We build cockpit simulators for training centres, and fit each one to its customer's hall.
We need a six-actuator motion platform base to go under the cabin.

1. Volume and cost: 20 bases a year. Aim for a works cost of €60,000 each, without the control cabinet.
2. Payload: 2,400 kg, with its centre of gravity up to 1 m above the mounting faces.
3. Travel from mid height, one motion at a time: 550 mm in any level direction, 20 degrees of roll and pitch each way, 30 degrees of yaw each way. Total heave 800 mm.
4. Speed 0.5 m/s in any straight direction. With the load centred at mid height, 5 m/s² sideways and 7 m/s² upward.
5. Parked, it stays within 4.0 x 3.5 m of floor and 2.0 m of height, so that people can board from our standard landing.
6. Total mass under 1,000 kg. Everything comes in through a 1.5 m door, with no single lift over 150 kg.
7. It stands on a level reinforced concrete floor, where our riggers set M12 anchors. The cabin has its own stiff steel frame, flat underneath, which we drill to your pattern for M10 bolts.
8. Duty: 20,000 hours indoors, with motions averaging half of the figures above and actuators averaging 100 mm/s.
9. Supply is 400 V three-phase. The cabinet is a separate order: tell us what it must provide. Its cables plug in at floor level.
10. People ride in it. Loss of power, or of whatever holds one actuator still, must not drop the cabin; it may sink at up to 0.2 m/s. An actuator that runs past its travel must be caught.
11. Our riggers must be able to exchange one actuator on site with hand tools and a small hoist.
12. The maker is a general machine shop with two fitters for this job. Its lathes take 1.2 m, and tooling for the whole product may cost €5,000.

# The design

**A low cabin with long legs**

Height and travel pull against each other. Six legs in three pairs give all six motions, but every leg needs its stroke plus a dead length for joints, motor and bearings. I try 650 mm of stroke first. On a leg of 1,994 mm between pins it gives only 771 mm of heave, and the brief wants 800. With 714 mm the heave is 843 mm, so I take 714.

Standing upright, such legs would put the mounting faces above 2.2 m. I lean them instead. The foot pins lie on a radius of 1,604 mm and the head pins on 1,062 mm, each 113 mm to one side of its pair's middle, with the upper triangle turned by 60 degrees. Each leg then runs 1,230 mm sideways and 1,569 mm up, at 51.9 degrees, and the parked top is at 1,826 mm.

The payload alone puts 23.5 kN / (6 x 0.79) = 5.0 kN on each parked leg; with the moving parts I estimate 5.8 kN. The worst corner of the travel, with the load at 1 m, I estimate at 15 kN of push, while other legs pull with up to 6.8 kN. These loads size the normal running.

A welded base frame would be about 3 m across, wouldn't pass the door flat, and would repeat what the concrete does already. The cabin's frame does the same job above. So I use three separate floor plates, 520 x 396 x 12, and three separate welded top brackets. The price is that the base can't stand alone: the legs must be held by stays until the cabin frame is on. The stays aren't in the model yet.

**Joints that swing through more than 50 degrees**

At the foot the pin alone can turn through 54 degrees, and at the head through 74. That is far beyond ordinary rod ends. I use a crossed joint: a pin through the head of a shaft, and the shaft in two bearing blocks. Bored housings of our own would need castings or much milling, twelve times a base. The cost aim and the tooling limit decide for bought plummer blocks with 22210 and 22207 spherical roller bearings.

The shaft overhangs its main bearing by 104 mm, with 116 mm between bearings. At 15 kN the main bearing carries 15 x 220 / 116 = 28 kN, and the shaft bends with 1,560 N m, or 127 MPa at 50 mm diameter. Quenched and tempered 42CrMo4 suits that, but as bar of this size it yields from about 650 MPa, and a runaway leg's 73 kN bends the shaft with 73,000 x 104 / 12,300, or about 620 MPa. So the shafts are rough-turned first, then quenched and tempered to a certified yield of at least 800 MPa, and finished after that. One dowel through each block's foot takes side load, so the bolts needn't. The 30 mm cross pin is cut from bought hardened and ground bar, pressed into the fork's ears, and runs in sealed needle bearings.

**Motor, screw and what holds the cabin**

A motor beside the cylinder would shorten the leg, but its belt would lie between brake and screw, and a broken belt would drop that leg. I put the motor in line, with a jaw coupling whose jaws still interlock if the spider fails.

A 10 mm lead gives 500 mm/s at 3,000 rpm. A 20 mm lead would halve the motor's speed but double the torque that motor and brake must hold. At 90 percent efficiency 1 N m makes 565 N, so 15 kN needs 26.5 N m; the motor holds 27 N m at standstill. That is a thin margin. Upward at 7 m/s², a leg at mid height pushes with 9.1 kN, which is 16 N m. Rotor and screw, about 0.006 kg m², take another 22 N m. The total is about 39 N m, against the drive's limit of 55. The 48 N m brake holds 48 x 2π / 0.01 = 30 kN without counting friction, twice the worst load.

The leg's force must not go through motor case and encoder, which would be the result of bolting the fork to the motor's back. The motor hangs from a front plate inside a cage of four aluminium posts. At 480 posts a year an extrusion saves milling the profile, and its simple solid section needs only a simple die. Steel nut blocks in the posts take the M12 bolts, so the leg's force goes through no thread in aluminium. The covers are laser-cut sheet, and the small hood over plug and junction board is printed nylon, which needs no mould.

**A cylinder in three lengths**

From bearing housing to rod seal the cylinder is nearly 1.29 m long, too much for the lathes. I make a 996 mm barrel from honed tube and screw a turned sleeve to each end with M95 x 2. Ground shims in the joints bring ports and grooves into line. The sleeves also hold the buffers, which need wider recesses than the honed bore.

The rod is 55 mm outside and 40 inside, so that the 38 mm screw runs within it. Taken as bare rod over the full 2,708 mm, it buckles at π²EI/L² = 91 kN, six times the worst load. A bronze bush and two PTFE bands guide it. A pair of taper roller bearings in the turned steel cone takes the screw's thrust.

An unbraked leg at full speed brings an estimated 940 J and 15 kN to the lower buffer. At 1.7 kN/mm it gives 43 mm, since 940 + 15 x 43 is about 1.6 kJ, as is half of 1.7 x 43². The force is then 73 kN. The upper buffer sees about 53 kN in the same way. Forks, rod, cylinder and cage must bear these forces too; their sums aren't shown here and have to be worked out.

A leg at 500 mm/s covers 20 mm in the 40 ms until its torque is gone, so the limits trip 20 mm before the buffers are met. Limits only 2 mm ahead would leave 750 mm of stroke; these take 18 mm from each end. The magnet ring on the piston is 66 mm long, more than 20 + 43 = 63 mm, so that a limit stays tripped while its buffer is squeezed. The barrel's grease nipples sit 107 mm from its lower end, where they reach the parked ball nut.

**Cables, assembly and exchange**

Power, brake and encoder share one hybrid cable. It runs with the signal cable in a single conduit from the cage to sockets at the floor plate's edge. Nothing electric reaches the top. Both limit sensors sit on the barrel, their leads in covered grooves.

The fitters build each leg from the cone upward: thrust bearings and lower sleeve, screw and rod, then barrel and upper sleeve, then motor, cage and covers. Both end joints go on in the shop, where the cross pins can be pressed. On site the riggers bolt and dowel the lower blocks to the anchored plates, stay the legs, and set the brackets on top. To exchange a leg they prop the cabin, unplug the leg, free its socket angle and lower conduit clip, pull four dowels and undo eight bolts; it leaves with its joints.

The cabinet must provide an isolator, six drives behind 20 A breakers (15 A a leg at standstill, 30 A peak) with their controller and braking resistor, a two-channel stop circuit, 24 V, a battery, a rescue switch for the brakes, and contactors that short the windings through 3 ohm whenever torque is off.

**Check against the brief**

- Volume and cost: the processes suit 20 a year. The €60,000 and the tooling are not costed, and must be before release; bought blocks, separate plates and laser-cut sheet serve them.
- Payload: to be tested. The motor holds the estimated 15 kN with only 2 percent to spare, and only up to 1 m of height. That load must first be worked out exactly; above 15.2 kN the motor must be a stronger one.
- Travel: met. About 590 mm in the worst level direction, nearly 23 degrees of roll and pitch, about 33 of yaw, 843 mm of heave.
- Speed: met, but with nothing to spare along a leg's own line; in a straight motion no leg moves faster than the platform, and each reaches 500 mm/s. Accelerations: to be tested; I estimate 44 of the drive's 55 N m for 6 m/s² sideways or 8 m/s² upward at mid height.
- Parked size: met, about 3.62 x 3.14 x 1.83 m.
- Mass: 870 kg by estimate, to be weighed. The heaviest lift is a leg with its joints, about 90 + 2 x 15 = 120 kg. The door is met: the widest piece, a top bracket, is 568 mm across.
- Floor and cabin: the bolt sizes are met, with 13 mm holes for the M12 anchors and 11 mm holes for M10. The anchors' loads must be worked out for legs that pull with 6.8 kN in running and 53 kN in a runaway; then anchor pull-out is to be tested on each floor.
- Life: I estimate 28,000 h for the screw and 24,000 h for the thrust bearings, which one in ten may not reach. The end joints swing and must still be worked out, and the whole is to be tested.
- Supply and floor plugs: met, with 400 V motors and an M23 and an M12 socket for each leg on the floor plates.
- Sinking: I estimate under 150 mm/s with shorted windings; to be tested with the cabinet. Catching a runaway leg: not met. The limits cut the motor's torque before the buffer is met, and the joint shafts stay below their yield, but the end joints' blocks and bolts aren't made for the force; to be tested once they are changed.
- Exchange on site: to be tested.
- Maker: the longest turned piece is 996 mm, so the lathe limit is met. The two fitters' hours are not costed, and belong in the same sum as the works cost.

Some points stay open. A full-speed runaway can load the main bearings beyond their static rating and bend the joint shafts to about 620 of their 800 MPa, so the end joints and their bolts must be inspected after one. Blocks and bolts must be of stronger material for this force before release, as the feet of paired main blocks lie only 10 mm apart and leave no room for bigger ones. With the supplier, the main blocks' bodies, caps, bolts and dowels have to be worked out for 73 x 220 / 116 = 138 kN when the leg pushes and 53 x 220 / 116 = 101 kN when it pulls, and the tail blocks' for their share. Main bearings that have taken it must be replaced. The buffers aren't sized for a motor that keeps driving, so the cabinet must cut its torque within 40 ms of a limit's trip. The rod isn't keyed, and its 52 degrees of twist shift the stroke by 1.4 mm, which the controller corrects. The legs are unguarded and need the site's fence, with a gate switch; the buyer must still be asked for it. Ratings of screw, bearings, coupling and buffers must be confirmed with the suppliers.

Nobody should ride on the base until the end joints' blocks and bolts are changed and a runaway leg has been caught in a test. The model doesn't have this change yet: its blocks, bolts and dowels are still the weaker ones.

design.py (build123d, millimetres) builds the pieces and their assembly, and ends with product, the parts list, where each made piece names the folder of its shop programs. Its other words: bodies: what moves as one, the first standing still; joins: how the copies of a body hold; joints: a tree, each at 0 in the pose drawn; flexible: thin and springy; stops: copies that meet at the end of a range; loops: pins that close a linkage; couples: gears, screws, belts and cables; cables: drawn only; order: each copy with the way it comes from, and how far; show: about six seconds of the product at work; stands: false if it is held, hung or bolted down; mounted: what a wall, door or bench holds; part_of: the larger machine; carries: the load of its use; yearly: how many are made in a year; spec: the ratings, loads, sizes and flows of such a product; drives: what moves each axis; tools: tool points with their payload; unit: two parts of one bought reducer or screw. Part 1 of 4:

FILE: design.py
"""Six-leg electric motion base for 2,400 kg: three floor plates, six in-line ball screw cylinders, three top brackets."""
import math

from build123d import *


# ---------------------------------------------------------------- layout
FOOT_R, HEAD_R = 1604, 1062  # from the machine's centre to the lower and the upper cross pins
PAIR = 113  # each joint's distance from the middle of its plate or bracket
LEG_L = 1994  # between the cross pins, parked
STROKE, OVERRUN = 714, 23  # a limit trips 3 beyond each end of the stroke, and the buffers are met so far beyond it: at full speed a leg covers the 20 between while its torque is cut
SLOPE = 20  # the upper shafts point down and outward
FOOT_SHAFT_RANGE, FOOT_PIN_RANGE, TWIST_RANGE, HEAD_PIN_RANGE, HEAD_SHAFT_RANGE = [-41, 25], [-33, 21], [-52, 52], [-38, 36], [-61, 52]  # what the legs ask of the free joints, run nearly to their buffers
MID_HEAVE, PAYLOAD_KG, PAYLOAD_HEIGHT = 434, 2400, 1000  # the cabin's centre of gravity lies at most so far above the flanges
RATED_NM, PEAK_NM, MOTOR_RPM = 27, 55, 3000  # the motor's torque at standstill, and its drive's limit
PLATE_ANGLES, BRACKET_ANGLES = (-30, 90, 210), (-90, 30, 150)
FIT = 0.1  # play of a spigot, taken off the shaft
LEAD_IN = 0.8
PITCH = {3: 0.5, 4: 0.7, 5: 0.8, 6: 1, 8: 1.25, 10: 1.5, 12: 1.75}  # ISO coarse
CLEAR = {3: 3.4, 4: 4.5, 6: 6.6, 8: 9, 10: 11, 12: 13.5}  # ISO 273 medium
COUNTERBORE, WASHER_SEAT = {8: 14.5, 10: 17.5}, {8: 17.5, 10: 21.5}
PLAIN_WASHER = {8: (16, 8.4, 1.6), 10: (20, 10.5, 2), 12: (24, 13, 2.5)}  # ISO 7089: outside, bore, thickness

# ---------------------------------------------------------------- end joints: z runs from the cross pin along the shaft
MAIN_S, MAIN_H, MAIN_R, MAIN_W = 104, 70, 52, 86  # main block: place, centre height, body radius and width
MAIN_FOOT, MAIN_BOLTS = (216, 54, 28.5), 176  # the bolts' tips stay 0.5 off the floor
TAIL_S, TAIL_H, TAIL_R, TAIL_W = 220, 50, 46, 82  # SNL 207, the housing for a bearing on a cylindrical seat of 35
TAIL_FOOT, TAIL_BOLTS = (185, 52, 22), 150
TAIL_ROOM, TAIL_WALL = 34, 11  # its seat is wider than the bearing, so that only the main bearing locates the shaft
TAIL_MOUTH, TAIL_LAND, TAIL_GROOVE = 56.5, 45, (64.5, 5)  # its seal bores, the diameter that its seals run on, and their grooves
MAIN_WALL = 8
CAP_BOSS_H = 30  # the bosses of both blocks' cap bolts, above the seam
RISER_W, RISER_T = 50, MAIN_H - TAIL_H
DOWEL_D, DOWEL_SET = 10, 11.5  # one dowel takes each block's side load: it is driven through the foot, so deep into the plate, while the bolts are still slack
DOWEL_TIGHT, DOWEL_FREE, DOWEL_MOUTH = 9.98, 10.05, 11.2  # reamed in the plates, and in feet and risers; countersunk
MAIN_DOWEL, TAIL_DOWEL = (70, 17), (58, -17)  # from the foot's middle, across the shaft and along it
RISER_DOWEL = (TAIL_DOWEL[0], -TAIL_DOWEL[1])
MAIN_BEARING, TAIL_BEARING, ROLLER_W = (50, 90), (35, 72), 23  # 22210 and 22207
END_COVER_D = 74
EYE_W, EYE_R, NECK_D = 58, 30, 57  # the shaft's cross-bored head
SHAFT_NOSE, SHAFT_STEPS, SHAFT_END = 40, (169, 205), 245  # it steps down twice, to pass under the tail block's seal
MAIN_FACE, TAIL_FACE = MAIN_S - ROLLER_W / 2, TAIL_S + ROLLER_W / 2
MAIN_SEAT, TAIL_SEAT, SHAFT_WAIST = MAIN_BEARING[0] + 0.01, TAIL_BEARING[0] + 0.01, MAIN_BEARING[0] - 0.4
SPACER_S, SPACER_L = MAIN_S + ROLLER_W / 2, TAIL_S - MAIN_S - ROLLER_W
SHAFT_THREAD = (TAIL_BEARING[0], 1.5, TAIL_FACE + 2, SHAFT_END)
SHAFT_OUT = [(NECK_D, EYE_R), (NECK_D, MAIN_FACE, 0.3), (MAIN_SEAT, MAIN_FACE), (MAIN_SEAT, SPACER_S + 8), (SHAFT_WAIST, SPACER_S + 10), (SHAFT_WAIST, SHAFT_STEPS[0], 0.5),
             (SHAFT_NOSE, SHAFT_STEPS[0]), (SHAFT_NOSE, SHAFT_STEPS[1], 0.3), (TAIL_SEAT, SHAFT_STEPS[1]), (TAIL_SEAT, TAIL_FACE - 1), (TAIL_BEARING[0] - 2.4, TAIL_FACE - 1),
             (TAIL_BEARING[0] - 2.4, TAIL_FACE + 2), (TAIL_BEARING[0], TAIL_FACE + 2), (TAIL_BEARING[0], SHAFT_END, 1.2)]
SHAFT_ROOTS = [(MAIN_SEAT, MAIN_FACE, 1), (SHAFT_NOSE, SHAFT_STEPS[0], 4), (TAIL_SEAT, SHAFT_STEPS[1], 2)]  # diameter, place and radius of the shoulders' round roots
SPACER_SHOULDER, SPACER_STEP = TAIL_S - TAIL_W / 2 - 2 - SPACER_S, SHAFT_STEPS[0] + 2 - SPACER_S
SPACER_OUT = [(NECK_D, 0, 0.5), (NECK_D, SPACER_SHOULDER, 2), (TAIL_LAND, SPACER_SHOULDER), (TAIL_LAND, SPACER_L, 0.5)]
SPACER_IN = [(MAIN_BEARING[0] + 0.2, 0, 0.5), (MAIN_BEARING[0] + 0.2, SPACER_STEP), (SHAFT_NOSE + 0.2, SPACER_STEP, 1), (SHAFT_NOSE + 0.2, SPACER_L, 0.3)]
PIN_D, NEEDLE_D, NEEDLE_W = 30, 37, 22  # HK3022-RS, with the seals outward
EYE_BORE = NEEDLE_D - 0.04  # the drawn cups are pressed in
WASHER_D, WASHER_T, WASHER_SINK = 52, 3, 1  # the thrust washers are bonded into the head's sides
EYE_NIPPLE_ANGLE, EYE_NIPPLE_SEAT = 30, (12, 4)  # a sunk nipple, turned toward the leg, feeds the room between the cups
EYE_NIPPLE = Rot(180 - EYE_NIPPLE_ANGLE, 0, 0) * Pos(0, 0, EYE_R)
FORK_W, FORK_DEPTH, FORK_ROOT_R, FORK_LEAD_IN = 104, 64, 8.5, 1
FORK_GAP = EYE_W + 2 * (WASHER_T - WASHER_SINK) + 0.2
EAR_BORE, PIN_L, PIN_TAP = PIN_D - 0.03, FORK_W, 18  # the pin is pressed into both ears, and its caps lie on pin and ears alike
PIN_OUT = [(PIN_D, -PIN_L / 2, 1), (PIN_D, PIN_L / 2, 1)]
CAP_D, CAP_T = 42, 5
CAP_OUT, CAP_IN = [(CAP_D, 0), (CAP_D, CAP_T, 1.5)], [(CLEAR[8], 0), (CLEAR[8], CAP_T)]
LOWER_FORK_L, LOWER_FORK_THROAT, LOWER_FORK_BASE_W, LOWER_FORK_FLARE, FLARE_R = 112, 80, 124, 68, 12
FORK_PILOT_D, FORK_PILOT_L, FORK_TAP = 50, 3, 18
FORK_BOLTS = [(x, y) for x in (-46, 46) for y in (-18, 18)]
UPPER_FORK_L, UPPER_FORK_THROAT, ROD_RECESS, ROD_BOLT_SINK = 98, 78, 2, 8.5
ROD_BOLT_R, UPPER_FORK_CORNER = 13, 4
FORK_PLUG, FORK_PLUG_TAP = [(270, (UPPER_FORK_THROAT + UPPER_FORK_L) / 2)], 8

# ---------------------------------------------------------------- floor plate and top bracket
PLATE_R, PLATE_SIZE, PLATE_T, PLATE_CORNER = 1752, (396, 520), 12, 30
ANCHOR_D, ANCHOR_ROW, ANCHOR_PITCH = 13, 153, 144
ANCHORS = [(ANCHOR_ROW, k * ANCHOR_PITCH) for k in (-1.5, -0.5, 0.5, 1.5)] + [(-ANCHOR_ROW, k * ANCHOR_PITCH) for k in (-1.5, 1.5)]
BLOCK_BOLTS = [(s, side * PAIR + way * apart / 2) for s, apart in ((MAIN_S, MAIN_BOLTS), (TAIL_S, TAIL_BOLTS)) for side in (-1, 1) for way in (-1, 1)]
BLOCK_DOWELS = [(s + along, side * PAIR + across) for s, (across, along) in ((MAIN_S, MAIN_DOWEL), (TAIL_S, TAIL_DOWEL)) for side in (-1, 1)]
PLATE_BOLTS, PLATE_DOWELS = ([(FOOT_R - PLATE_R + s, y) for s, y in spots] for spots in (BLOCK_BOLTS, BLOCK_DOWELS))
PLATE_EARTH = (15, 0)
# Each leg's sockets have an angle of their own, which comes away with the leg. It stands at the plate's edge, turned so that the cables' loop swings wide of the leg
ANGLE_R, ANGLE_Y, ANGLE_W, ANGLE_TURN = 1750, 241, 38, 15
ANGLE_H, ANGLE_FOOT, ANGLE_T = 80, 60, 7  # EN 10056
ANGLE_BOLTS = [(45, -10), (45, 10)]
POWER_SOCKET, SIGNAL_SOCKET = (25, 62, 42), (16, 25, 25)  # thread, height, and length behind the angle
CONDUIT_D, CONDUIT_END = 28.5, 15  # NW 23; it reaches so far past the middle of each clip
CLIP_W, CLIP_H, CLIP_ARM, CLIP_LUG_T = 15, 17, 24, 2.2  # DIN 3016: width, the conduit's height and its distance from the screw, and both lugs together
PILLAR_AT, PILLAR_L, PILLAR_STUD = (-92, -CLIP_ARM), 45, 10  # the lower clip stands on a pillar before the sockets
PLATE_ANGLE_BOLTS = [tuple(Vector(x, side * y).rotate(Axis.Z, -side * ANGLE_TURN) + Vector(ANGLE_R - PLATE_R, side * ANGLE_Y))[:2] for x, y in (*ANGLE_BOLTS, PILLAR_AT) for side in (-1, 1)]
# Points and headings of the conduit's free loop, 840 long. It hangs 55 above the floor parked and 20 in the most leaning pose, and bends to a radius of 125 and 95
LOOP = [((1249, 370, 357), (-2, 9, -4)), ((1315, 461, 184), (6, -1, -7)), ((1485, 356, 83), (16, -12, -3))]
FLANGE_R, FLANGE_SIZE, FLANGE_T, FLANGE_CORNER = 944, (336, 568), 8, 35
FLANGE_RISE = 167  # from the upper cross pins to the flange's underside
SLOT_L, SLOT_W, SLOT_PITCH = 172, 58, 110
FLANGE_HOLES = [(x, y) for x in (-140, 140) for y in (-180, -55, 55, 180)]
BOX_W, BOX_S, SEAT_T, WALL_T = 446, 76, 15, 8
SIN, COS = math.sin(math.radians(SLOPE)), math.cos(math.radians(SLOPE))
SEAT_TOP = MAIN_H + SEAT_T
SEAT_L = (FLANGE_RISE - SEAT_TOP * COS) / SIN - BOX_S
WALL_H = (FLANGE_RISE - (BOX_S + WALL_T) * SIN) / COS - SEAT_TOP
RIB_TIP = 2
SEAT_BOLTS, SEAT_DOWELS = ([(s - BOX_S, -y) for s, y in spots] for spots in (BLOCK_BOLTS, BLOCK_DOWELS))
FOOT_Z = PLATE_T + MAIN_H

# ---------------------------------------------------------------- motor cage: z runs from the lower cross pin up the leg, +y faces outward
CAGE_W, CAGE_CUT, CAGE_L, END_T = 186, 26, 268, 22
CAGE_Z = LOWER_FORK_L + END_T
FRONT_Z = CAGE_Z + CAGE_L
CORNERS = (45, 135, 225, 315)
POST_BOLT_R, NOTCH_W, NOTCH_DEEP = 101, 25, 8
POST_DOWEL_D, POST_DOWEL_L, POST_DOWEL_SET, POST_DOWEL_Y = 6, 16, 9, 13.5  # one in each end of a post, beside its bolt and on opposite sides
POST_DOWEL_TIGHT, POST_DOWEL_FREE, POST_DOWEL_MOUTH, POST_DOWEL_ROOM = 5.98, 6.02, 7, 8  # reamed in the posts, and in the plates; countersunk; depth in the plates
BOSS_D, BOSS_H = 138, 8
COVER_T, COVER_WAIST, COVER_END, COVER_RAMP = 2, 92, 48, 15
COVER_GAP = 0.5  # between each end of a cover and its end plate: room for the cut's scatter and the powder coat
COVER_W, COVER_L = CAGE_W - 2 * CAGE_CUT, CAGE_L - 2 * COVER_GAP
COVER_SCREW_X, COVER_SCREW_END, COVER_TAP = 55, 9, 8
BOND_SCREW = (-48, 94)  # a bright screw earths the inner cover to a post
COVER_SCREWS = [(a * COVER_SCREW_X, b * (CAGE_L / 2 - COVER_SCREW_END)) for a in (-1, 1) for b in (-1, 1)]
VENT_L, VENT_W, VENT_PITCH = 66, 15, 36
SIDE_VENTS = [(0, k * VENT_PITCH) for k in range(-3, 4)]
OUTER_VENTS = SIDE_VENTS[:-1]
POST_IN, POST_WAIST, POST_W = 85, 98, 72  # along the cage's diagonal, and across it
POST_OUT = (CAGE_W - CAGE_CUT) / math.sqrt(2)
POST_APEX = (CAGE_W / 2 - COVER_T) * math.sqrt(2)  # where the two faces under the covers would meet
POST_H = POST_OUT - POST_IN
POST_SECTION = [(-POST_W / 2, 0), (POST_W / 2, 0), (POST_W / 2, POST_APEX - POST_W / 2 - POST_IN), (POST_APEX - POST_OUT, POST_H),
                (POST_OUT - POST_APEX, POST_H), (-POST_W / 2, POST_APEX - POST_W / 2 - POST_IN)]
POST_REBATE = (17.5, 7.5)  # long and deep, for the motor's flange and its screws
NUT_BLOCK_W, NUT_BLOCK_T, NUT_BLOCK_L, NUT_BLOCK_CORNER, NUT_BLOCK_END, WINDOW_PLAY = 28, 25, 24, 4.5, 20, 0.3
WINDOW_X = CAGE_L / 2 - NUT_BLOCK_END - (NUT_BLOCK_T + WINDOW_PLAY) / 2
HOOD_SIZE, HOOD_Z, HOOD_WALL = (86, 132, 29), 202, 3
HOOD_END, HOOD_SCREWS, HOOD_BOSS_D, HOOD_SCREW_SINK_D = 10, [(-36, 60), (36, 60), (-35, -58)], 12, 6.5  # its thick end wall holds the grommets
PLUG_WINDOW, LEAD_WINDOW = ((18, -2), (30, 120)), ((-29, 43), (16, 18))  # in the cover under the hood: middle and size
LENS_D, LENS_HOLE, LENS_AT = 34, 28, (-17, 38)
BOARD_SIZE, BOARD_T, BOARD_AT, BOARD_SCREW_Y = (38, 46), 1.6, (-18, 9), (-17, 4)
STANDOFF_D, STANDOFF_L = 4.2, 6
CONNECTORS, CONNECTOR_H = {"J1": 10.75, "J2": -11}, 3.4  # along the board's upper edge: floor cable, limit sensors
CONNECTOR_WAYS = {"J1": 5, "J2": 4}  # JST XA: the floor cable's live plug has an empty fifth way, so that it can't enter the sensors' header
PLUG_X, PLUG_Y, PLUG_Z, PLUG_D, PLUG_LONG = 18, -103, 168, 28, 78  # the motor's socket and its M23 plug, which draws back 12
POWER_D, SIGNAL_D = 13.5, 5  # the motor's hybrid cable and the limit sensors' cable
POWER_GUARD, SIGNAL_GUARD, GUARD_SQUEEZE = (17, 20, 15), (10, 14, 15), 0.6  # neck, collars and tail of their grommets
SIGNAL_X = -6  # where the signal cable leaves the hood
GUARDS = [(PLUG_X, POWER_GUARD), (SIGNAL_X, SIGNAL_GUARD)]
LEG_CLIP, CLIP_NUT_SHANK = (16, 77), 8.7  # the conduit's upper clip, on the inner cover
CLIP_NUT_AT = (LEG_CLIP[0] - CLIP_ARM, LEG_CLIP[1])
LEAD_D, LEAD_HOLE, LEAD_AT = 3, 6, (-13, -84)  # the limit sensors' lead
EARTH_AT, MOTOR_EARTH_Z, EARTH_TAP = (29, -84), -70, 10  # the cage's earth lead
LUG_W, LUG_T, LUG_D, LUG_CRIMP, LUG_L = 8.5, 1.7, 4.8, 7, 20
LUG_END = LUG_L - LUG_W / 2
SLING_TAP = 10

# ---------------------------------------------------------------- drive
MOTOR_W, MOTOR_CORNER_D, MOTOR_PILOT, MOTOR_PCD, MOTOR_TAP = 155, 184, (130, 3.5), 165, 15.5  # IEC 60072 flange FF165
MOTOR_FLANGE_T, MOTOR_LUG_T, MOTOR_CUT = 12, 7, 51
STATOR_L, BRAKE_L, ENCODER_L, ENCODER_D, ROTOR_JOURNAL = 186, 46, 30, 140, 30
RELEASE_D, RELEASE_H, RELEASE_Z = 14, 10, CAGE_Z + CAGE_L / 2 + OUTER_VENTS[1][1] - FRONT_Z  # the brake's hand release stands behind a vent of the outer cover
SHAFT_D, MOTOR_SHAFT_D, MOTOR_SHAFT_L, MOTOR_SHOULDER = 22, 24, 50, 6
KEYS, KEY_L = {SHAFT_D: (6, 6, 3.5, 2.8), MOTOR_SHAFT_D: (8, 7, 4, 3.3)}, 28  # DIN 6885 A: width, height, depth in the shaft and in the hub
HUB_D, HUB_L, JAW_L, SPIDER_BORE, JAW_ANGLE, SPIDER_T = 65, 35, 17.5, 30, 25, 15  # jaw coupling, size 28
COUPLING_GAP, COUPLING_BORE = 20, 72
HUB_SLIT, HUB_CLAMP_L = 1.5, 22  # the motor's hub is slit over this length, and one M8 across the slit draws it shut
HUB_SCREW = Location((7, -24, HUB_CLAMP_L / 2 - HUB_L), (0, 90, 0))
PULLER_R, PULLER_ANGLES, PULLER_TAP = 24, (67.5, 247.5), 15  # two M6 between the jaws draw the hub off the screw
COUPLING_Z = FRONT_Z + MOTOR_SHOULDER + HUB_L
SCREW_D, SCREW_LEAD, SCREW_L, TIP_D, TIP_L = 38, 10, 1185, 20, 24  # 40 x 10, which is 38 over its thread
LAND_D, LAND_L = 32, 18  # the screw's shoulder, on which the upper seal runs
CIRCLIP_T, CIRCLIP_GROOVE, CIRCLIP_SLOT, CIRCLIP_EDGE = 1.2, 19, 1.3, 2.5  # DIN 471 for a 20 shaft
THRUST_BEARING, THRUST_INNER_W, THRUST_Z = (25, 62, 18.25), 17, 525  # 31305, a matched pair set face to face
SEAL_SLEEVE, LOCKNUT_L = (30, THRUST_BEARING[0], 12.5), 14  # the lower seal runs on a sleeve between bearings and locknut
THRUST_TOP, SCREW_Z = THRUST_Z + 2 * THRUST_BEARING[2], THRUST_Z + THRUST_BEARING[2] + THRUST_INNER_W
SEAL_SLEEVE_Z = SCREW_Z - 2 * THRUST_INNER_W - SEAL_SLEEVE[2]
NUT_D, NUT_L, NUT_THREAD, NUT_NOSE = 63, 96, 56, 22
SEAL_D, SEAL_W, CAGE_ROOM = 47, 7, 3  # both seals; the rollers' cages need so much room beside the bearings

# ---------------------------------------------------------------- cylinder
BARREL_D, BORE_D, SLEEVE_D, SLEEVE_L = 95, 80, 110, 178
TUBE_PITCH, TUBE_PILOT, SOCKET_L, TUBE_THREAD_L, TUBE_RELIEF = 2, 90, 32, 22, 4  # M95 x 2
SHIM_T, SHIM_NOTCH = 2, 10  # each threaded joint seats on a shim, ground to suit between 1 and 3 so that it comes tight with the fittings in line
CONE_SHIM, BARREL_SHIM = (SLEEVE_D - 1, BARREL_D + 0.3), (TUBE_PILOT - 0.3, BORE_D + 1)  # the barrel's lie in the sockets
CONE_Z, CONE_D, CONE_L = FRONT_Z + END_T + BOSS_H, 130, 100
CONE_SPIGOT, CONE_BOLT_R, CONE_TAP, CONE_BORE, CONE_SHOULDER = (82, 4.5), 51, 18, 70, (42, 14)
CONE_TOP, CONE_SEAT = CONE_L + SOCKET_L, THRUST_Z - CONE_Z
CONE_STEP, CONE_SEAL_Z = CONE_SEAT - CONE_SHOULDER[1], CONE_SEAT - CAGE_ROOM - SEAL_W
CONE_OUT = [(CONE_SPIGOT[0] - FIT, -CONE_SPIGOT[1], LEAD_IN), (CONE_SPIGOT[0] - FIT, 0), (CONE_D, 0), (CONE_D, 2), (SLEEVE_D, CONE_L - SHIM_T, 0.5), (BARREL_D, CONE_L - SHIM_T),
            (BARREL_D, CONE_L), (BARREL_D - 3, CONE_L), (BARREL_D - 3, CONE_L + TUBE_RELIEF), (BARREL_D, CONE_L + TUBE_RELIEF), (BARREL_D, CONE_L + TUBE_THREAD_L + 2, 1.5),
            (TUBE_PILOT - FIT, CONE_L + TUBE_THREAD_L + 2), (TUBE_PILOT - FIT, CONE_TOP, LEAD_IN)]
CONE_IN = [(CONE_BORE, -CONE_SPIGOT[1], LEAD_IN), (CONE_BORE, CONE_STEP), (CONE_SHOULDER[0], CONE_STEP), (CONE_SHOULDER[0], CONE_SEAL_Z), (SEAL_D, CONE_SEAL_Z), (SEAL_D, CONE_SEAT, LEAD_IN),
           (THRUST_BEARING[1], CONE_SEAT), (THRUST_BEARING[1], CONE_TOP, LEAD_IN)]
RING_D, RING_T, RING_BOLT_R, RING_TAP = 86, 10, 37.5, 12
RING_GAP = 0.6  # under the flange, so that the screws clamp the bearings' outer rings, whatever their width
RING_SPIGOT = CONE_Z + CONE_TOP - THRUST_TOP + RING_GAP
RING_L = RING_SPIGOT + RING_T
RING_OUT = [(THRUST_BEARING[1] - 0.05, 0, LEAD_IN), (THRUST_BEARING[1] - 0.05, RING_SPIGOT), (RING_D, RING_SPIGOT), (RING_D, RING_L, LEAD_IN)]
RING_SEAL_Z = RING_L - SEAL_W - 1
RING_IN = [(SEAL_D, 0), (SEAL_D, CAGE_ROOM), (LAND_D + 6, CAGE_ROOM), (LAND_D + 6, RING_SEAL_Z), (SEAL_D, RING_SEAL_Z), (SEAL_D, RING_L, LEAD_IN)]
SLEEVE_Z = CONE_Z + CONE_L
BARREL_Z, BARREL_L = SLEEVE_Z + SLEEVE_L - SOCKET_L, 996
TOP_SLEEVE_Z = BARREL_Z + BARREL_L - SOCKET_L
SOCKET_MOUTH, SOCKET_FLOOR = 2, SOCKET_L + SHIM_T
SOCKET = [(BARREL_D + 1, 0, 0.5), (BARREL_D + 1, SOCKET_MOUTH), (BARREL_D, SOCKET_MOUTH), (BARREL_D, TUBE_THREAD_L), (BARREL_D + 1, TUBE_THREAD_L),
          (BARREL_D + 1, TUBE_THREAD_L + TUBE_RELIEF), (TUBE_PILOT, TUBE_THREAD_L + TUBE_RELIEF, 0.5)]
BARREL_END = [(TUBE_PILOT - FIT, 0, LEAD_IN), (TUBE_PILOT - FIT, SOCKET_L - TUBE_THREAD_L - 2), (BARREL_D, SOCKET_L - TUBE_THREAD_L - 2, 1.5),
              (BARREL_D, SOCKET_L - TUBE_RELIEF), (BARREL_D - 3, SOCKET_L - TUBE_RELIEF), (BARREL_D - 3, SOCKET_L), (BARREL_D, SOCKET_L)]
BARREL_OUT = BARREL_END + [(d, BARREL_L - z, *c) for d, z, *c in BARREL_END[::-1]]
BARREL_IN = [(BORE_D, 0, 1), (BORE_D, BARREL_L, 1)]
LOW_BUFFER, TOP_BUFFER = (72, 42, 130), (74, 57, 86)  # outside, bore, length
BUFFER_GRIP, BUFFER_SQUEEZE = 6, 1  # their seats are so deep and so much narrower
LOW_BULGE, TOP_BULGE = (90, 74, 136), (96, 41, 57)  # a recess in each sleeve gives its buffer room to bulge: diameter, from, to
WEB_Z, WEB_T, WEB_BORE = 50, 14, 42
LOW_SEAT_D, TOP_SEAT_D = LOW_BUFFER[0] - BUFFER_SQUEEZE, TOP_BUFFER[0] - BUFFER_SQUEEZE
LOW_RECESS, TOP_RECESS = ([(BORE_D, low), (d, low), (d, high), (BORE_D, high)] for d, low, high in (LOW_BULGE, TOP_BULGE))
SLEEVE_OUT = [(SLEEVE_D, 0, 1), (SLEEVE_D, SLEEVE_L, 2)]
SLEEVE_IN = [*SOCKET, (TUBE_PILOT, WEB_Z), (WEB_BORE, WEB_Z), (WEB_BORE, WEB_Z + WEB_T), (LOW_SEAT_D, WEB_Z + WEB_T), (LOW_SEAT_D, WEB_Z + WEB_T + BUFFER_GRIP, LEAD_IN),
             (BORE_D, WEB_Z + WEB_T + BUFFER_GRIP), *LOW_RECESS, (BORE_D, SLEEVE_L - SOCKET_FLOOR, LEAD_IN), (TUBE_PILOT, SLEEVE_L - SOCKET_FLOOR), *[(d, SLEEVE_L - z, *c) for d, z, *c in SOCKET[::-1]]]
ROD_D, ROD_BORE, ROD_L = 55, 40, 995
BUSH_D, BUSH_Z, BUSH_L, BUFFER_SEAT = 65, 69, 64, 64
GLAND_D, GLAND_FLANGE, WIPER_D, WIPER_W = 96, 3, 63, 7
TOP_SLEEVE_L, GLAND_Z = SLEEVE_L - GLAND_FLANGE, BUSH_Z + BUSH_L + 1
GLAND_L = SLEEVE_L - GLAND_Z
TOP_SLEEVE_OUT = [(SLEEVE_D, 0, 2), (SLEEVE_D, TOP_SLEEVE_L, 0.5)]
TOP_SLEEVE_IN = [*SOCKET, (TUBE_PILOT, SOCKET_FLOOR), (BORE_D, SOCKET_FLOOR, LEAD_IN), *TOP_RECESS,
                 (BORE_D, BUFFER_SEAT - BUFFER_GRIP), (TOP_SEAT_D, BUFFER_SEAT - BUFFER_GRIP, LEAD_IN), (TOP_SEAT_D, BUFFER_SEAT), (TOP_BUFFER[1], BUFFER_SEAT), (TOP_BUFFER[1], BUSH_Z),
                 (BUSH_D, BUSH_Z), (BUSH_D, GLAND_Z - 0.5, LEAD_IN), (GLAND_D, GLAND_Z - 0.5), (GLAND_D, TOP_SLEEVE_L, LEAD_IN)]
GLAND_OUT = [(GLAND_D - 0.05, 0, 1), (GLAND_D - 0.05, GLAND_L - GLAND_FLANGE), (SLEEVE_D - 1, GLAND_L - GLAND_FLANGE), (SLEEVE_D - 1, GLAND_L, 1.5)]
GLAND_IN = [(ROD_D + 1, 0, LEAD_IN), (ROD_D + 1, GLAND_L - WIPER_W), (WIPER_D, GLAND_L - WIPER_W), (WIPER_D, GLAND_L, 0.5)]
# Fittings, each as (angle round the leg, place along its piece)
NIPPLE_D, NIPPLE_THREAD, NIPPLE_SEAT_D, SPOT_DEEP, GREASE_D = 24, 10, 25, 2, 5
BARREL_NIPPLES, TOP_NIPPLE_Z = [(0, 107), (180, 107)], 77
TOP_NIPPLES = [(0, TOP_NIPPLE_Z), (180, TOP_NIPPLE_Z)]
BARREL_PLUGS = [(90, 240), (270, 54)]
BARREL_VENT, VENT_THREAD = [(270, 947)], 10  # the room above the piston breathes here
SLEEVE_PORTS, PORT_THREAD, PORT_SEAT_D = [(90, 110), (270, 110)], 12, 18  # and the room below it here
PORT_L = (SLEEVE_D - LOW_BULGE[0]) / 2 - SPOT_DEEP
SLEEVE_LOCKS, CONE_LOCK = [(90, 149), (270, 149)], [(270, 29)]
SLEEVE_SPANNER, TOP_SPANNER, SPANNER_HOLE = [(270, 64)], [(270, 118)], (8, 6)  # for a pin spanner
TOP_LOCKS, BUSH_LOCKS = [(90, 29), (270, 29)], [(90, 99), (270, 99)]
GLAND_SCREWS, GLAND_SCREW_SINK, GLAND_SCREW_TAP = [(120, 144), (300, 144), (60, 162), (240, 162)], 0.8, 12
SENSORS = [(145, -1), (900, 1)]  # place along the barrel, and the way that its nose is offset
SENSOR_SIZE, SENSOR_FLAT, SENSOR_NOSE, SENSOR_NOSE_D, SENSOR_SCREWS = (33, 56, 7.5), 44.5, 20, 10, [(-11, -14), (11, -14)]
GROOVE_W, GROOVE_FLOOR, SLEEVE_GROOVE_FLOOR, STUB_GROOVE_FLOOR = 6, 44, 50, 42.5  # the sensors' leads lie in grooves, under cover strips
STUB_GROOVE = (SOCKET_L + GROOVE_W, SENSORS[0][0] - SENSOR_SIZE[1] / 2)  # on the barrel, from the lower sleeve to the first sensor
STRIP_W, STRIP_H, STRIP_CHANNEL, STRIP_START, STRIP_RAMP = 6.6, 4.4, 3.4, 30, 20  # the strips are wider than their grooves
CONE_TAPER = (CONE_D - SLEEVE_D) / 2 / (CONE_L - SHIM_T - 2)
CONE_GROOVE_FLOOR = SLEEVE_GROOVE_FLOOR + CONE_TAPER * CONE_L
# The strips' undersides, as (distance from the axis, place along the leg): from the cone to the first sensor, and between the sensors
LOWER_STRIP = [(CONE_GROOVE_FLOOR - CONE_TAPER * STRIP_START, CONE_Z + STRIP_START), (SLEEVE_GROOVE_FLOOR, SLEEVE_Z), (SLEEVE_GROOVE_FLOOR, SLEEVE_Z + SLEEVE_L),
               (STUB_GROOVE_FLOOR, SLEEVE_Z + SLEEVE_L + STRIP_RAMP), (STUB_GROOVE_FLOOR, BARREL_Z + STUB_GROOVE[1] - STRIP_RAMP), (SENSOR_FLAT, BARREL_Z + STUB_GROOVE[1] - 1)]
UPPER_STRIP = [(GROOVE_FLOOR, BARREL_Z + z - way * (SENSOR_SIZE[1] / 2 + 1)) for z, way in SENSORS]
BUSH_GROOVE, BUSH_PRESS = TOP_NIPPLE_Z - BUSH_Z, 0.05
BUSH_OD, BUSH_BORE = BUSH_D + BUSH_PRESS, ROD_D + BUSH_PRESS  # pressed in, its bore closes to 55.01: 0.08 over the chromed rod
BUSH_WAIST, BUSH_GROOVES = BUSH_D - 3, (BUSH_GROOVE, BUSH_LOCKS[0][1] - BUSH_Z)  # for grease, and for the tips of its screws, which keep it in without pressing
BUSH_OUT = [(BUSH_OD, 0, 1), *[p for z in BUSH_GROOVES for p in ((BUSH_OD, z - 4), (BUSH_WAIST, z - 4), (BUSH_WAIST, z + 4), (BUSH_OD, z + 4))], (BUSH_OD, BUSH_L, 0.5)]
BUSH_IN = [(BUSH_BORE, 0, 1), (BUSH_BORE, BUSH_GROOVE - 4), (ROD_D + 2, BUSH_GROOVE - 4), (ROD_D + 2, BUSH_GROOVE + 4), (BUSH_BORE, BUSH_GROOVE + 4), (BUSH_BORE, BUSH_L, 1)]

# ---------------------------------------------------------------- rod and piston
FINE, PLUG_THREAD, PLUG_L, PLUG_TAP = 1.5, 45, 24, 20
PLUG_NOSE_D, PLUG_NOSE, PLUG_LOCK = ROD_BORE - 0.4, 22, [(90, ROD_L - 40)]  # a set screw, sunk in the rod below the fork, bears on the plug's nose
STEM_THREAD, STEM_THREAD_L, STEM_PILOT, STEM_NOSE, RELIEF = 48, 20, 45, 38, 4  # the piston's hollow stem screws into the rod, and its nose centres it
PLUG_SOCKET = PLUG_L + 1  # the plug lies low, so that its screws pull the fork onto the rod's end and jam the thread
ROD_Z = LEG_L - UPPER_FORK_L + ROD_RECESS - ROD_L
ROD_OUT = [(ROD_D - FIT, 0, 0.5), (ROD_D - FIT, ROD_L, 1)]  # the chrome adds 0.03
ROD_IN = [(STEM_THREAD + 1, 0, 0.5), (STEM_THREAD + 1, RELIEF), (STEM_THREAD, RELIEF), (STEM_THREAD, STEM_THREAD_L), (STEM_THREAD + 1, STEM_THREAD_L), (STEM_THREAD + 1, STEM_THREAD_L + RELIEF),
          (STEM_PILOT, STEM_THREAD_L + RELIEF), (STEM_PILOT, STEM_NOSE + 2), (ROD_BORE, STEM_NOSE + 2, 1),
          (ROD_BORE, ROD_L - PLUG_SOCKET), (PLUG_THREAD + 1, ROD_L - PLUG_SOCKET), (PLUG_THREAD + 1, ROD_L - PLUG_SOCKET + RELIEF), (PLUG_THREAD, ROD_L - PLUG_SOCKET + RELIEF), (PLUG_THREAD, ROD_L, 0.5)]
PLUG_OUT = [(PLUG_NOSE_D, -PLUG_NOSE, 1), (PLUG_NOSE_D, 0), (PLUG_THREAD, 0, 1.2), (PLUG_THREAD, PLUG_L, 1.2)]
GUIDE_OUT, GUIDE_IN = [(ROD_BORE - 0.4, 0, 1), (ROD_BORE - 0.4, TIP_L - 0.3, 1)], [(TIP_D + 0.1, 0, 0.5), (TIP_D + 0.1, TIP_L - 0.3, 0.5)]
GUIDE_VENT_D, GUIDE_VENT_R, PISTON_VENT_D, PISTON_VENT_Z = 4, 15, 8, 139  # the rod's inside breathes through guide and stem
PISTON_D, PISTON_BODY, PISTON_BORE, NUT_SEAT, ROD_SEAT = 79.2, 129, ROD_BORE, 91, 149  # the stem is as thick as the rod, and passes through the upper buffer
PISTON_Z, PISTON_L = ROD_Z - ROD_SEAT, ROD_SEAT + STEM_NOSE
BAND_SEAT, BAND_W, BAND_Z = 77, 15, (6, 39)
MAGNET_SEAT, MAGNET_W, MAGNET_Z = 72.6, 66, 56.5  # so long that a limit stays tripped with its buffer squeezed
OIL_SEAT, OIL_W, OIL_Z = 72, 10, 26
PISTON_GROOVES = [(BAND_SEAT, BAND_Z[0], BAND_W), (OIL_SEAT, OIL_Z, OIL_W), (BAND_SEAT, BAND_Z[1], BAND_W), (MAGNET_SEAT, MAGNET_Z, MAGNET_W)]
STEM_OUT = [(ROD_D - FIT, 0, 0.5), (STEM_THREAD - 2.4, 0), (STEM_THREAD - 2.4, RELIEF), (STEM_THREAD, RELIEF), (STEM_THREAD, STEM_THREAD_L, 1),
            (STEM_PILOT - 0.05, STEM_THREAD_L), (STEM_PILOT - 0.05, STEM_NOSE, LEAD_IN)]
PISTON_OUT = [(PISTON_D, 0, 1), *[p for d, z, w in PISTON_GROOVES for p in ((PISTON_D, z), (d, z), (d, z + w), (PISTON_D, z + w))],
              (PISTON_D, PISTON_BODY, 1), (ROD_D - FIT, PISTON_BODY), *[(d, ROD_SEAT + z, *c) for d, z, *c in STEM_OUT]]
NUT_LOCK, ROD_LOCK = [(90, BAND_Z[0] + BAND_W / 2)], [(90, (STEM_THREAD_L + RELIEF + STEM_NOSE) / 2)]  # set screws in piston and rod: both threads carry the motor's torque
PISTON_IN = [(NUT_D + 0.05, 0, LEAD_IN), (NUT_D + 0.05, NUT_SEAT), (NUT_THREAD, NUT_SEAT, 0.3), (NUT_THREAD, NUT_SEAT + NUT_NOSE), (NUT_THREAD + 1, NUT_SEAT + NUT_NOSE),
             (NUT_THREAD + 1, NUT_SEAT + NUT_NOSE + RELIEF), (PISTON_BORE, NUT_SEAT + NUT_NOSE + RELIEF), (PISTON_BORE, PISTON_L)]

# Threads cut on the lathe: diameter, pitch, from, to
CONE_THREAD = (BARREL_D, TUBE_PITCH, CONE_L + TUBE_RELIEF, CONE_L + TUBE_THREAD_L + 2)
SLEEVE_THREADS = [(BARREL_D, TUBE_PITCH, SOCKET_MOUTH, TUBE_THREAD_L), (BARREL_D, TUBE_PITCH, SLEEVE_L - TUBE_THREAD_L, SLEEVE_L - SOCKET_MOUTH)]
BARREL_THREADS = [(BARREL_D, TUBE_PITCH, BARREL_END[2][1], BARREL_END[3][1]), (BARREL_D, TUBE_PITCH, BARREL_L - BARREL_END[3][1], BARREL_L - BARREL_END[2][1])]
PISTON_THREADS = [(NUT_THREAD, FINE, NUT_SEAT, NUT_SEAT + NUT_NOSE), (STEM_THREAD, FINE, ROD_SEAT + RELIEF, ROD_SEAT + STEM_THREAD_L)]
ROD_THREADS = [(STEM_THREAD, FINE, RELIEF, STEM_THREAD_L), (PLUG_THREAD, FINE, ROD_L - PLUG_SOCKET + RELIEF, ROD_L)]
ROD_PLUG_THREAD = (PLUG_THREAD, FINE, 0, PLUG_L)

LOW, HIGH = (Align.CENTER, Align.CENTER, Align.MIN), (Align.CENTER, Align.CENTER, Align.MAX)
FLIP = Rot(180, 0, 0)


# ================================================================ sketches and tools
def contour(outside, inside=None):
    """The closed half section of a turned piece, as (radius, z). Both lists hold (diameter, z) from the low end up; a third number chamfers that corner."""
    inside = inside or [(0, outside[0][1]), (0, outside[-1][1])]
    corners = [(Vector(d / 2, z), c[0] if c else 0) for d, z, *c in outside + inside[::-1]]
    points = []
    for k, (here, size) in enumerate(corners):
        beside = (corners[k - 1][0], corners[(k + 1) % len(corners)][0])
        points += [here + (other - here).normalized() * size for other in beside] if size else [here]
    return [(p.X, p.Y) for p in points]


def half_section(outside, inside=None):
    with BuildSketch(Plane.XZ) as sketch:
        Polygon(*contour(outside, inside), align=None)
    return sketch.sketch


def ring_section(outer, bore, length, edge=0):
    return half_section([(outer, 0, edge), (outer, length, edge)], [(bore, 0), (bore, length)])


def round_edges(edges, d):
    return edges.filter_by(GeomType.CIRCLE).filter_by(lambda e: abs(e.radius - d / 2) < 0.001)


def circle_of(radius, angles):
    return [(radius * math.cos(math.radians(a)), radius * math.sin(math.radians(a))) for a in angles]


def octagon(width, cut):
    a, b = width / 2, width / 2 - cut
    return [(a, -b), (a, b), (b, a), (-b, a), (-a, b), (-a, -b), (-b, -a), (b, -a)]


def radial(spots, radius, shift=0):
    """Places on a round piece, with z pointing outward and y along the piece."""
    return [Rot(0, 0, angle) * Plane((radius, 0, z + shift), (0, 1, 0), (1, 0, 0)).location for angle, z in spots]


def sideways(x):
    return [Rot(0, side * 90, 0) * Pos(0, 0, x) for side in (1, -1)]


def tapped(d, depth, pitch=None):
    """A blind tapped hole below z = 0, with its core drilled three pitches deeper."""
    pitch = pitch or PITCH[d]
    with BuildPart() as hole:
        Cylinder(d / 2, depth, align=HIGH)
        Cylinder(round(d - pitch + 0.01, 1) / 2, depth + 3 * pitch, align=HIGH)
    return hole.part


def key_seat(shaft, middle):
    """The closed keyway of a drive shaft, on its +y side."""
    width, height, sink, _ = KEYS[shaft]
    with BuildPart() as seat:
        with BuildSketch(Plane((0, shaft / 2 - sink, middle), (0, 0, 1), (0, 1, 0))):
            SlotOverall(KEY_L, width)
        extrude(amount=height)
    return seat.part


def lead_groove(foot, top, length):
    """Along the leg's inner side; its floor lies so far from the axis at both ends."""
    with BuildPart() as groove:
        with BuildSketch(Plane.YZ.offset(LEAD_AT[0])):
            Polygon((-foot, 0), (-top, length), (-CONE_D, length), (-CONE_D, 0), align=None)
        extrude(amount=GROOVE_W / 2, both=True)
    return groove.part


CONE_BOLTS, RING_BOLTS = circle_of(CONE_BOLT_R, range(0, 360, 60)), circle_of(RING_BOLT_R, [22.5 + a for a in range(0, 360, 45)])
MOTOR_BOLTS, POST_BOLTS, ROD_BOLTS = circle_of(MOTOR_PCD / 2, CORNERS), circle_of(POST_BOLT_R, CORNERS), circle_of(ROD_BOLT_R, CORNERS)
GUIDE_VENTS, PULLER_HOLES = circle_of(GUIDE_VENT_R, CORNERS), circle_of(PULLER_R, PULLER_ANGLES)
PLATE_POST_DOWELS = [tuple(Vector(POST_BOLT_R, POST_DOWEL_Y).rotate(Axis.Z, a))[:2] for a in CORNERS]
POST_ENDS = [Location((side * CAGE_L / 2, 0, POST_BOLT_R - POST_IN), (0, side * 90, 0)) for side in (-1, 1)]
POST_DOWELS = [end * Pos(0, -side * POST_DOWEL_Y) for side, end in zip((-1, 1), POST_ENDS)]
CONE_BOLT_SINK, FORK_BOLT_SINK = 15, 12
COVER_OUTLINE = [(a * x, a * y) for a in (1, -1) for x, y in (
    (COVER_W / 2, -COVER_L / 2), (COVER_W / 2, COVER_END - CAGE_L / 2), (COVER_WAIST / 2, COVER_END + COVER_RAMP - CAGE_L / 2),
    (COVER_WAIST / 2, CAGE_L / 2 - COVER_END - COVER_RAMP), (COVER_W / 2, CAGE_L / 2 - COVER_END), (COVER_W / 2, COVER_L / 2))]
HOOD_Y = HOOD_Z - CAGE_Z - CAGE_L / 2
STANDOFFS = [(BOARD_AT[0], BOARD_AT[1] + y) for y in BOARD_SCREW_Y]
RIB_OUTLINE = [(0, 0), ((WALL_H - RIB_TIP) * COS / SIN, 0), ((WALL_H - RIB_TIP) * COS / SIN, RIB_TIP), (0, WALL_H)]
LOWER_FORK_OUTLINE = [(a * x, z) for a, way in ((1, 1), (-1, -1)) for x, z in (
    (FORK_W / 2, 0), (FORK_W / 2, LOWER_FORK_FLARE), (LOWER_FORK_BASE_W / 2, LOWER_FORK_FLARE + (LOWER_FORK_BASE_W - FORK_W) / 2), (LOWER_FORK_BASE_W / 2, LOWER_FORK_L))[::way]]

UPPER_FORK_OUTLINE = [(FORK_W / 2, 0), (FORK_W / 2, UPPER_FORK_L), (-FORK_W / 2, UPPER_FORK_L), (-FORK_W / 2, 0)]
POST_TAPS = [Pos(along, 0, -POST_IN) * Rot(-math.copysign(45, across), 0, 0) * Pos(0, -across, CAGE_W / 2 - COVER_T) for across, along in (*COVER_SCREWS, BOND_SCREW)]
SENSOR_SPOTS = [radial([(270, z)], SENSOR_FLAT)[0] * Rot(0, 0, 90 - 90 * way) for z, way in SENSORS]


# ================================================================ floor units and top brackets
def make_floor_plate():
    with BuildPart() as plate:
        with BuildSketch():
            RectangleRounded(*PLATE_SIZE, PLATE_CORNER)
        extrude(amount=PLATE_T)
        for d, spots in ((ANCHOR_D, ANCHORS), (12, PLATE_BOLTS), (6, PLATE_ANGLE_BOLTS), (5, [PLATE_EARTH])):  # the last three are tapped
            with Locations(*spots):
                Hole(d / 2)
        with Locations(*[(x, y, PLATE_T) for x, y in PLATE_DOWELS]):
            CounterSinkHole(DOWEL_TIGHT / 2, DOWEL_MOUTH / 2, counter_sink_angle=90)
    return plate.part


def make_socket_angle():
    with BuildPart() as angle:
        with BuildSketch(Plane.XZ):
            Rectangle(ANGLE_FOOT, ANGLE_T, align=Align.MIN)
            Rectangle(ANGLE_T, ANGLE_H, align=Align.MIN)
        extrude(amount=ANGLE_W / 2, both=True)
        with Locations(*ANGLE_BOLTS):
            Hole(CLEAR[6] / 2)
        for d, z, _ in (POWER_SOCKET, SIGNAL_SOCKET):
            with Locations(Location((ANGLE_T, 0, z), (0, 90, 0))):
                Hole(d / 2, ANGLE_T)
    return angle.part


def make_top_flange():
    with BuildPart() as flange:
        with BuildSketch():
            RectangleRounded(*FLANGE_SIZE, FLANGE_CORNER)
            with GridLocations(1, SLOT_PITCH, 1, 4):
                SlotOverall(SLOT_L, SLOT_W, mode=Mode.SUBTRACT)
        extrude(amount=FLANGE_T)
        with Locations(*FLANGE_HOLES):  # M10 into the cabin frame
            Hole(CLEAR[10] / 2)
    return flange.part


def make_seat_plate():
    with BuildPart() as seat:
        Box(SEAT_L, BOX_W, SEAT_T, align=(Align.MIN, Align.CENTER, Align.MIN))
        with Locations(*SEAT_BOLTS):
            Hole(12 / 2)
        with Locations(*[Pos(x, y, 0) * FLIP for x, y in SEAT_DOWELS]):
            CounterSinkHole(DOWEL_TIGHT / 2, DOWEL_MOUTH / 2, counter_sink_angle=90)
    return seat.part


def make_bracket_wall():
    with BuildPart() as wall:
        with BuildSketch():
            Rectangle(BOX_W, WALL_H, align=(Align.CENTER, Align.MIN))
        extrude(amount=WALL_T)
    return wall.part


def make_bracket_cheek():
    with BuildPart() as cheek:
        with BuildSketch():
            Polygon(*RIB_OUTLINE, align=None)
        extrude(amount=WALL_T)
    return cheek.part


def make_riser():
    with BuildPart() as riser:
        Box(TAIL_FOOT[0], RISER_W, RISER_T, align=LOW)
        with GridLocations(TAIL_BOLTS, 1, 2, 1):
            Hole(CLEAR[12] / 2)
        with Locations((*RISER_DOWEL, RISER_T)):
            CounterSinkHole(DOWEL_FREE / 2, DOWEL_MOUTH / 2, counter_sink_angle=90)
    return riser.part


# ================================================================ end joints
def make_joint_shaft():
    with BuildPart() as shaft:
        with BuildSketch(Plane.YZ):  # the head, round toward the leg
            Circle(EYE_R)
            Rectangle(2 * EYE_R, EYE_R, align=(Align.CENTER, Align.MIN))
        extrude(amount=EYE_W / 2, both=True)
        revolve(half_section(SHAFT_OUT), Axis.Z)
        for d, _, radius in SHAFT_ROOTS:
            fillet(round_edges(shaft.edges(), d).sort_by(Axis.Z)[0], radius)
        with Locations(Rot(0, 90, 0)):
            Hole(EYE_BORE / 2)
        with Locations(*sideways(EYE_W / 2)):
            Hole((WASHER_D + FIT) / 2, WASHER_SINK)
        chamfer(round_edges(shaft.edges(), EYE_BORE), LEAD_IN)
        with Locations(EYE_NIPPLE):
            CounterBoreHole(6 / 2, EYE_NIPPLE_SEAT[0] / 2, EYE_NIPPLE_SEAT[1], EYE_R)
    return shaft.part


def make_shaft_spacer():
    with BuildPart() as spacer:
        revolve(half_section(SPACER_OUT, SPACER_IN), Axis.Z)
    return spacer.part


def make_cross_pin():
    with BuildPart() as pin:
        revolve(half_section(PIN_OUT), Axis.Z)
        with Locations(Pos(0, 0, PIN_L / 2), FLIP * Pos(0, 0, PIN_L / 2)):
            add(tapped(8, PIN_TAP), mode=Mode.SUBTRACT)
    return pin.part


def make_pin_cap():
    with BuildPart() as cap:
        revolve(half_section(CAP_OUT, CAP_IN), Axis.Z)
    return cap.part


def fork_body(outline, throat):
    """Two round ears about the x axis, on a base toward +z."""
    with BuildPart() as fork:
        with BuildSketch(Plane.XZ):
            Polygon(*outline, align=None)
        extrude(amount=FORK_DEPTH / 2, both=True)
        Cylinder(FORK_DEPTH / 2, FORK_W, rotation=(0, 90, 0))
        with BuildSketch(Plane.XZ):
            RectangleRounded(FORK_GAP, 2 * throat, FORK_ROOT_R)  # round roots
        extrude(amount=FORK_DEPTH, both=True, mode=Mode.SUBTRACT)
        rim = fork.edges().filter_by_position(Axis.X, -FORK_GAP / 2 - 1, FORK_GAP / 2 + 1).filter_by_position(Axis.Z, -FORK_DEPTH, throat + 1)
        chamfer(rim.filter_by(Axis.Y, reverse=True), FORK_LEAD_IN)
        with Locations(Rot(0, 90, 0)):
            Hole(EAR_BORE / 2)
        chamfer(round_edges(fork.edges(), EAR_BORE), LEAD_IN)
    return fork.part


def make_lower_fork():
    with BuildPart() as fork:
        add(fork_body(LOWER_FORK_OUTLINE, LOWER_FORK_THROAT))
        fillet(fork.edges().filter_by(Axis.Y).filter_by_position(Axis.Z, LOWER_FORK_FLARE - 1, LOWER_FORK_FLARE + 1), FLARE_R)
        with Locations((0, 0, LOWER_FORK_L)):
            Cylinder((FORK_PILOT_D - FIT) / 2, FORK_PILOT_L, align=LOW)
            chamfer(fork.edges().sort_by(Axis.Z)[-1], LEAD_IN)
            with Locations(*FORK_BOLTS):
                add(tapped(10, FORK_TAP), mode=Mode.SUBTRACT)
    return fork.part


def make_upper_fork():
    with BuildPart() as fork:
        add(fork_body(UPPER_FORK_OUTLINE, UPPER_FORK_THROAT))
        fillet(fork.edges().filter_by(Axis.Y).group_by(Axis.Z)[-1], UPPER_FORK_CORNER)
        with Locations(*radial(FORK_PLUG, FORK_DEPTH / 2)):  # plugged; takes the stay that holds leg and rod until the upper pin is in
            add(tapped(6, FORK_PLUG_TAP), mode=Mode.SUBTRACT)
        with Locations((0, 0, UPPER_FORK_L)):
            Hole(ROD_D / 2, ROD_RECESS)
        with Locations(*[Pos(x, y, UPPER_FORK_THROAT) * FLIP for x, y in ROD_BOLTS]):
            CounterBoreHole(CLEAR[8] / 2, COUNTERBORE[8] / 2, ROD_BOLT_SINK)
    return fork.part


# ================================================================ motor cage
def end_plate():
    """Square with cut corners; the post bolts and their washers sit in notches of its upper face, and the posts' dowels in its lower."""
    with BuildPart() as plate:
        with BuildSketch():
            Polygon(*octagon(CAGE_W, CAGE_CUT), align=None)
        extrude(amount=END_T)
        with BuildSketch(Plane.XY.offset(END_T)):
            with PolarLocations(POST_BOLT_R + NOTCH_W / 2, 4, CORNERS[0]):
                SlotCenterToCenter(NOTCH_W, NOTCH_W)
        extrude(amount=-NOTCH_DEEP, mode=Mode.SUBTRACT)
        with Locations(*POST_BOLTS):
            Hole(CLEAR[12] / 2)
        with Locations(*[Pos(x, y, 0) * FLIP for x, y in PLATE_POST_DOWELS]):
            CounterSinkHole(POST_DOWEL_FREE / 2, POST_DOWEL_MOUTH / 2, POST_DOWEL_ROOM, 90)
    return plate.part


def make_rear_plate():
    """Its z points toward the fork; it is turned over about y on the leg."""
    with BuildPart() as plate:
        add(end_plate())
        with Locations((0, 0, END_T)):
            Hole(FORK_PILOT_D / 2, FORK_PILOT_L + 0.5)
        with Locations(*[Pos(x, y, 0) * FLIP for x, y in FORK_BOLTS]):
            CounterBoreHole(CLEAR[10] / 2, WASHER_SEAT[10] / 2, FORK_BOLT_SINK)
    return plate.part


def make_front_plate():
    with BuildPart() as plate:
        add(end_plate())
        with Locations((0, 0, END_T)):
            Cylinder(BOSS_D / 2, BOSS_H, align=LOW)
        chamfer(plate.edges().sort_by(Axis.Z)[-1], 2)
        Hole(COUPLING_BORE / 2)
        with Locations((0, 0, END_T + BOSS_H)):
            Hole(CONE_SPIGOT[0] / 2, CONE_SPIGOT[1] + 0.5)
        with Locations(FLIP):  # the motor's face: FF165, with pilot 130 and four M10
            Hole(MOTOR_PILOT[0] / 2, MOTOR_PILOT[1] + 1)
            with Locations(*CONE_BOLTS):
                CounterBoreHole(CLEAR[8] / 2, WASHER_SEAT[8] / 2, CONE_BOLT_SINK)
            with Locations(*MOTOR_BOLTS):
                add(tapped(10, MOTOR_TAP), mode=Mode.SUBTRACT)
        with Locations(LEAD_AT):
            Hole(LEAD_HOLE / 2)
        with Locations(Pos(EARTH_AT) * FLIP):
            add(tapped(5, EARTH_TAP), mode=Mode.SUBTRACT)
        with Locations(*radial([(90, END_T / 2)], CAGE_W / 2)):  # plugged; takes the eye that steadies the leg in its sling
            add(tapped(6, SLING_TAP), mode=Mode.SUBTRACT)
    return plate.part


def make_cage_post():
    """An extrusion along x; z points out of the cage's corner."""
    end, deep = CAGE_L / 2 - COVER_END, POST_OUT - POST_WAIST
    with BuildPart() as post:
        with BuildSketch(Plane.YZ):
            Polygon(*POST_SECTION, align=None)
        extrude(amount=CAGE_L / 2, both=True)
        with BuildSketch(Plane.XZ):  # the waist
            Polygon((-end, POST_H), (deep - end, POST_H - deep), (end - deep, POST_H - deep), (end, POST_H), align=None)
        extrude(amount=POST_W, both=True, mode=Mode.SUBTRACT)
        with BuildSketch(Plane.XY.offset(POST_H)):  # windows for the nut blocks
            with GridLocations(2 * WINDOW_X, 1, 2, 1):
                RectangleRounded(NUT_BLOCK_T + WINDOW_PLAY, NUT_BLOCK_W + WINDOW_PLAY, NUT_BLOCK_CORNER)
        extrude(amount=-NUT_BLOCK_L - WINDOW_PLAY, mode=Mode.SUBTRACT)
        with Locations(*POST_ENDS):
            Hole(CLEAR[12] / 2, NUT_BLOCK_END + 5)
        with Locations(*POST_DOWELS):
            CounterSinkHole(POST_DOWEL_TIGHT / 2, POST_DOWEL_MOUTH / 2, POST_DOWEL_SET + 1, 90)
        with Locations((CAGE_L / 2, 0)):
            Box(2 * POST_REBATE[0], POST_W, POST_REBATE[1], align=LOW, mode=Mode.SUBTRACT)
        with Locations(*POST_TAPS):
            add(tapped(4, COVER_TAP), mode=Mode.SUBTRACT)
    return post.part


def make_nut_block():
    with BuildPart() as block:
        with BuildSketch():
            RectangleRounded(NUT_BLOCK_T, NUT_BLOCK_W, NUT_BLOCK_CORNER)
        extrude(amount=NUT_BLOCK_L / 2, both=True)
        with Locations(Rot(0, 90, 0)):
            Hole(12 / 2)
    return block.part


def cover_blank(vents):
    with BuildSketch() as blank:
        Polygon(*COVER_OUTLINE, align=None)
        with Locations(*COVER_SCREWS):
            Circle(CLEAR[4] / 2, mode=Mode.SUBTRACT)
        if vents:
            with Locations(*vents):
                SlotOverall(VENT_L, VENT_W, mode=Mode.SUBTRACT)
    return blank.sketch


def make_side_cover():
    with BuildPart() as cover:
        extrude(cover_blank(SIDE_VENTS), COVER_T)
    return cover.part


def make_outer_cover():
    with BuildPart() as cover:
        extrude(cover_blank(OUTER_VENTS), COVER_T)
    return cover.part


def make_inner_cover():
    with BuildPart() as cover:
        extrude(cover_blank([]), COVER_T)
        with BuildSketch(Plane((0, HOOD_Y, 0))):  # under the hood
            for middle, size in (PLUG_WINDOW, LEAD_WINDOW):
                with Locations(middle):
                    RectangleRounded(*size, 3)
            for d, spots in ((3, HOOD_SCREWS), (STANDOFF_D, STANDOFFS)):  # the first are tapped
                with Locations(*spots):
                    Circle(d / 2)
        extrude(amount=COVER_T, mode=Mode.SUBTRACT)
        for d, spot in ((CLIP_NUT_SHANK, CLIP_NUT_AT), (CLEAR[4], BOND_SCREW)):
            with Locations(spot):
                Hole(d / 2)
    return cover.part
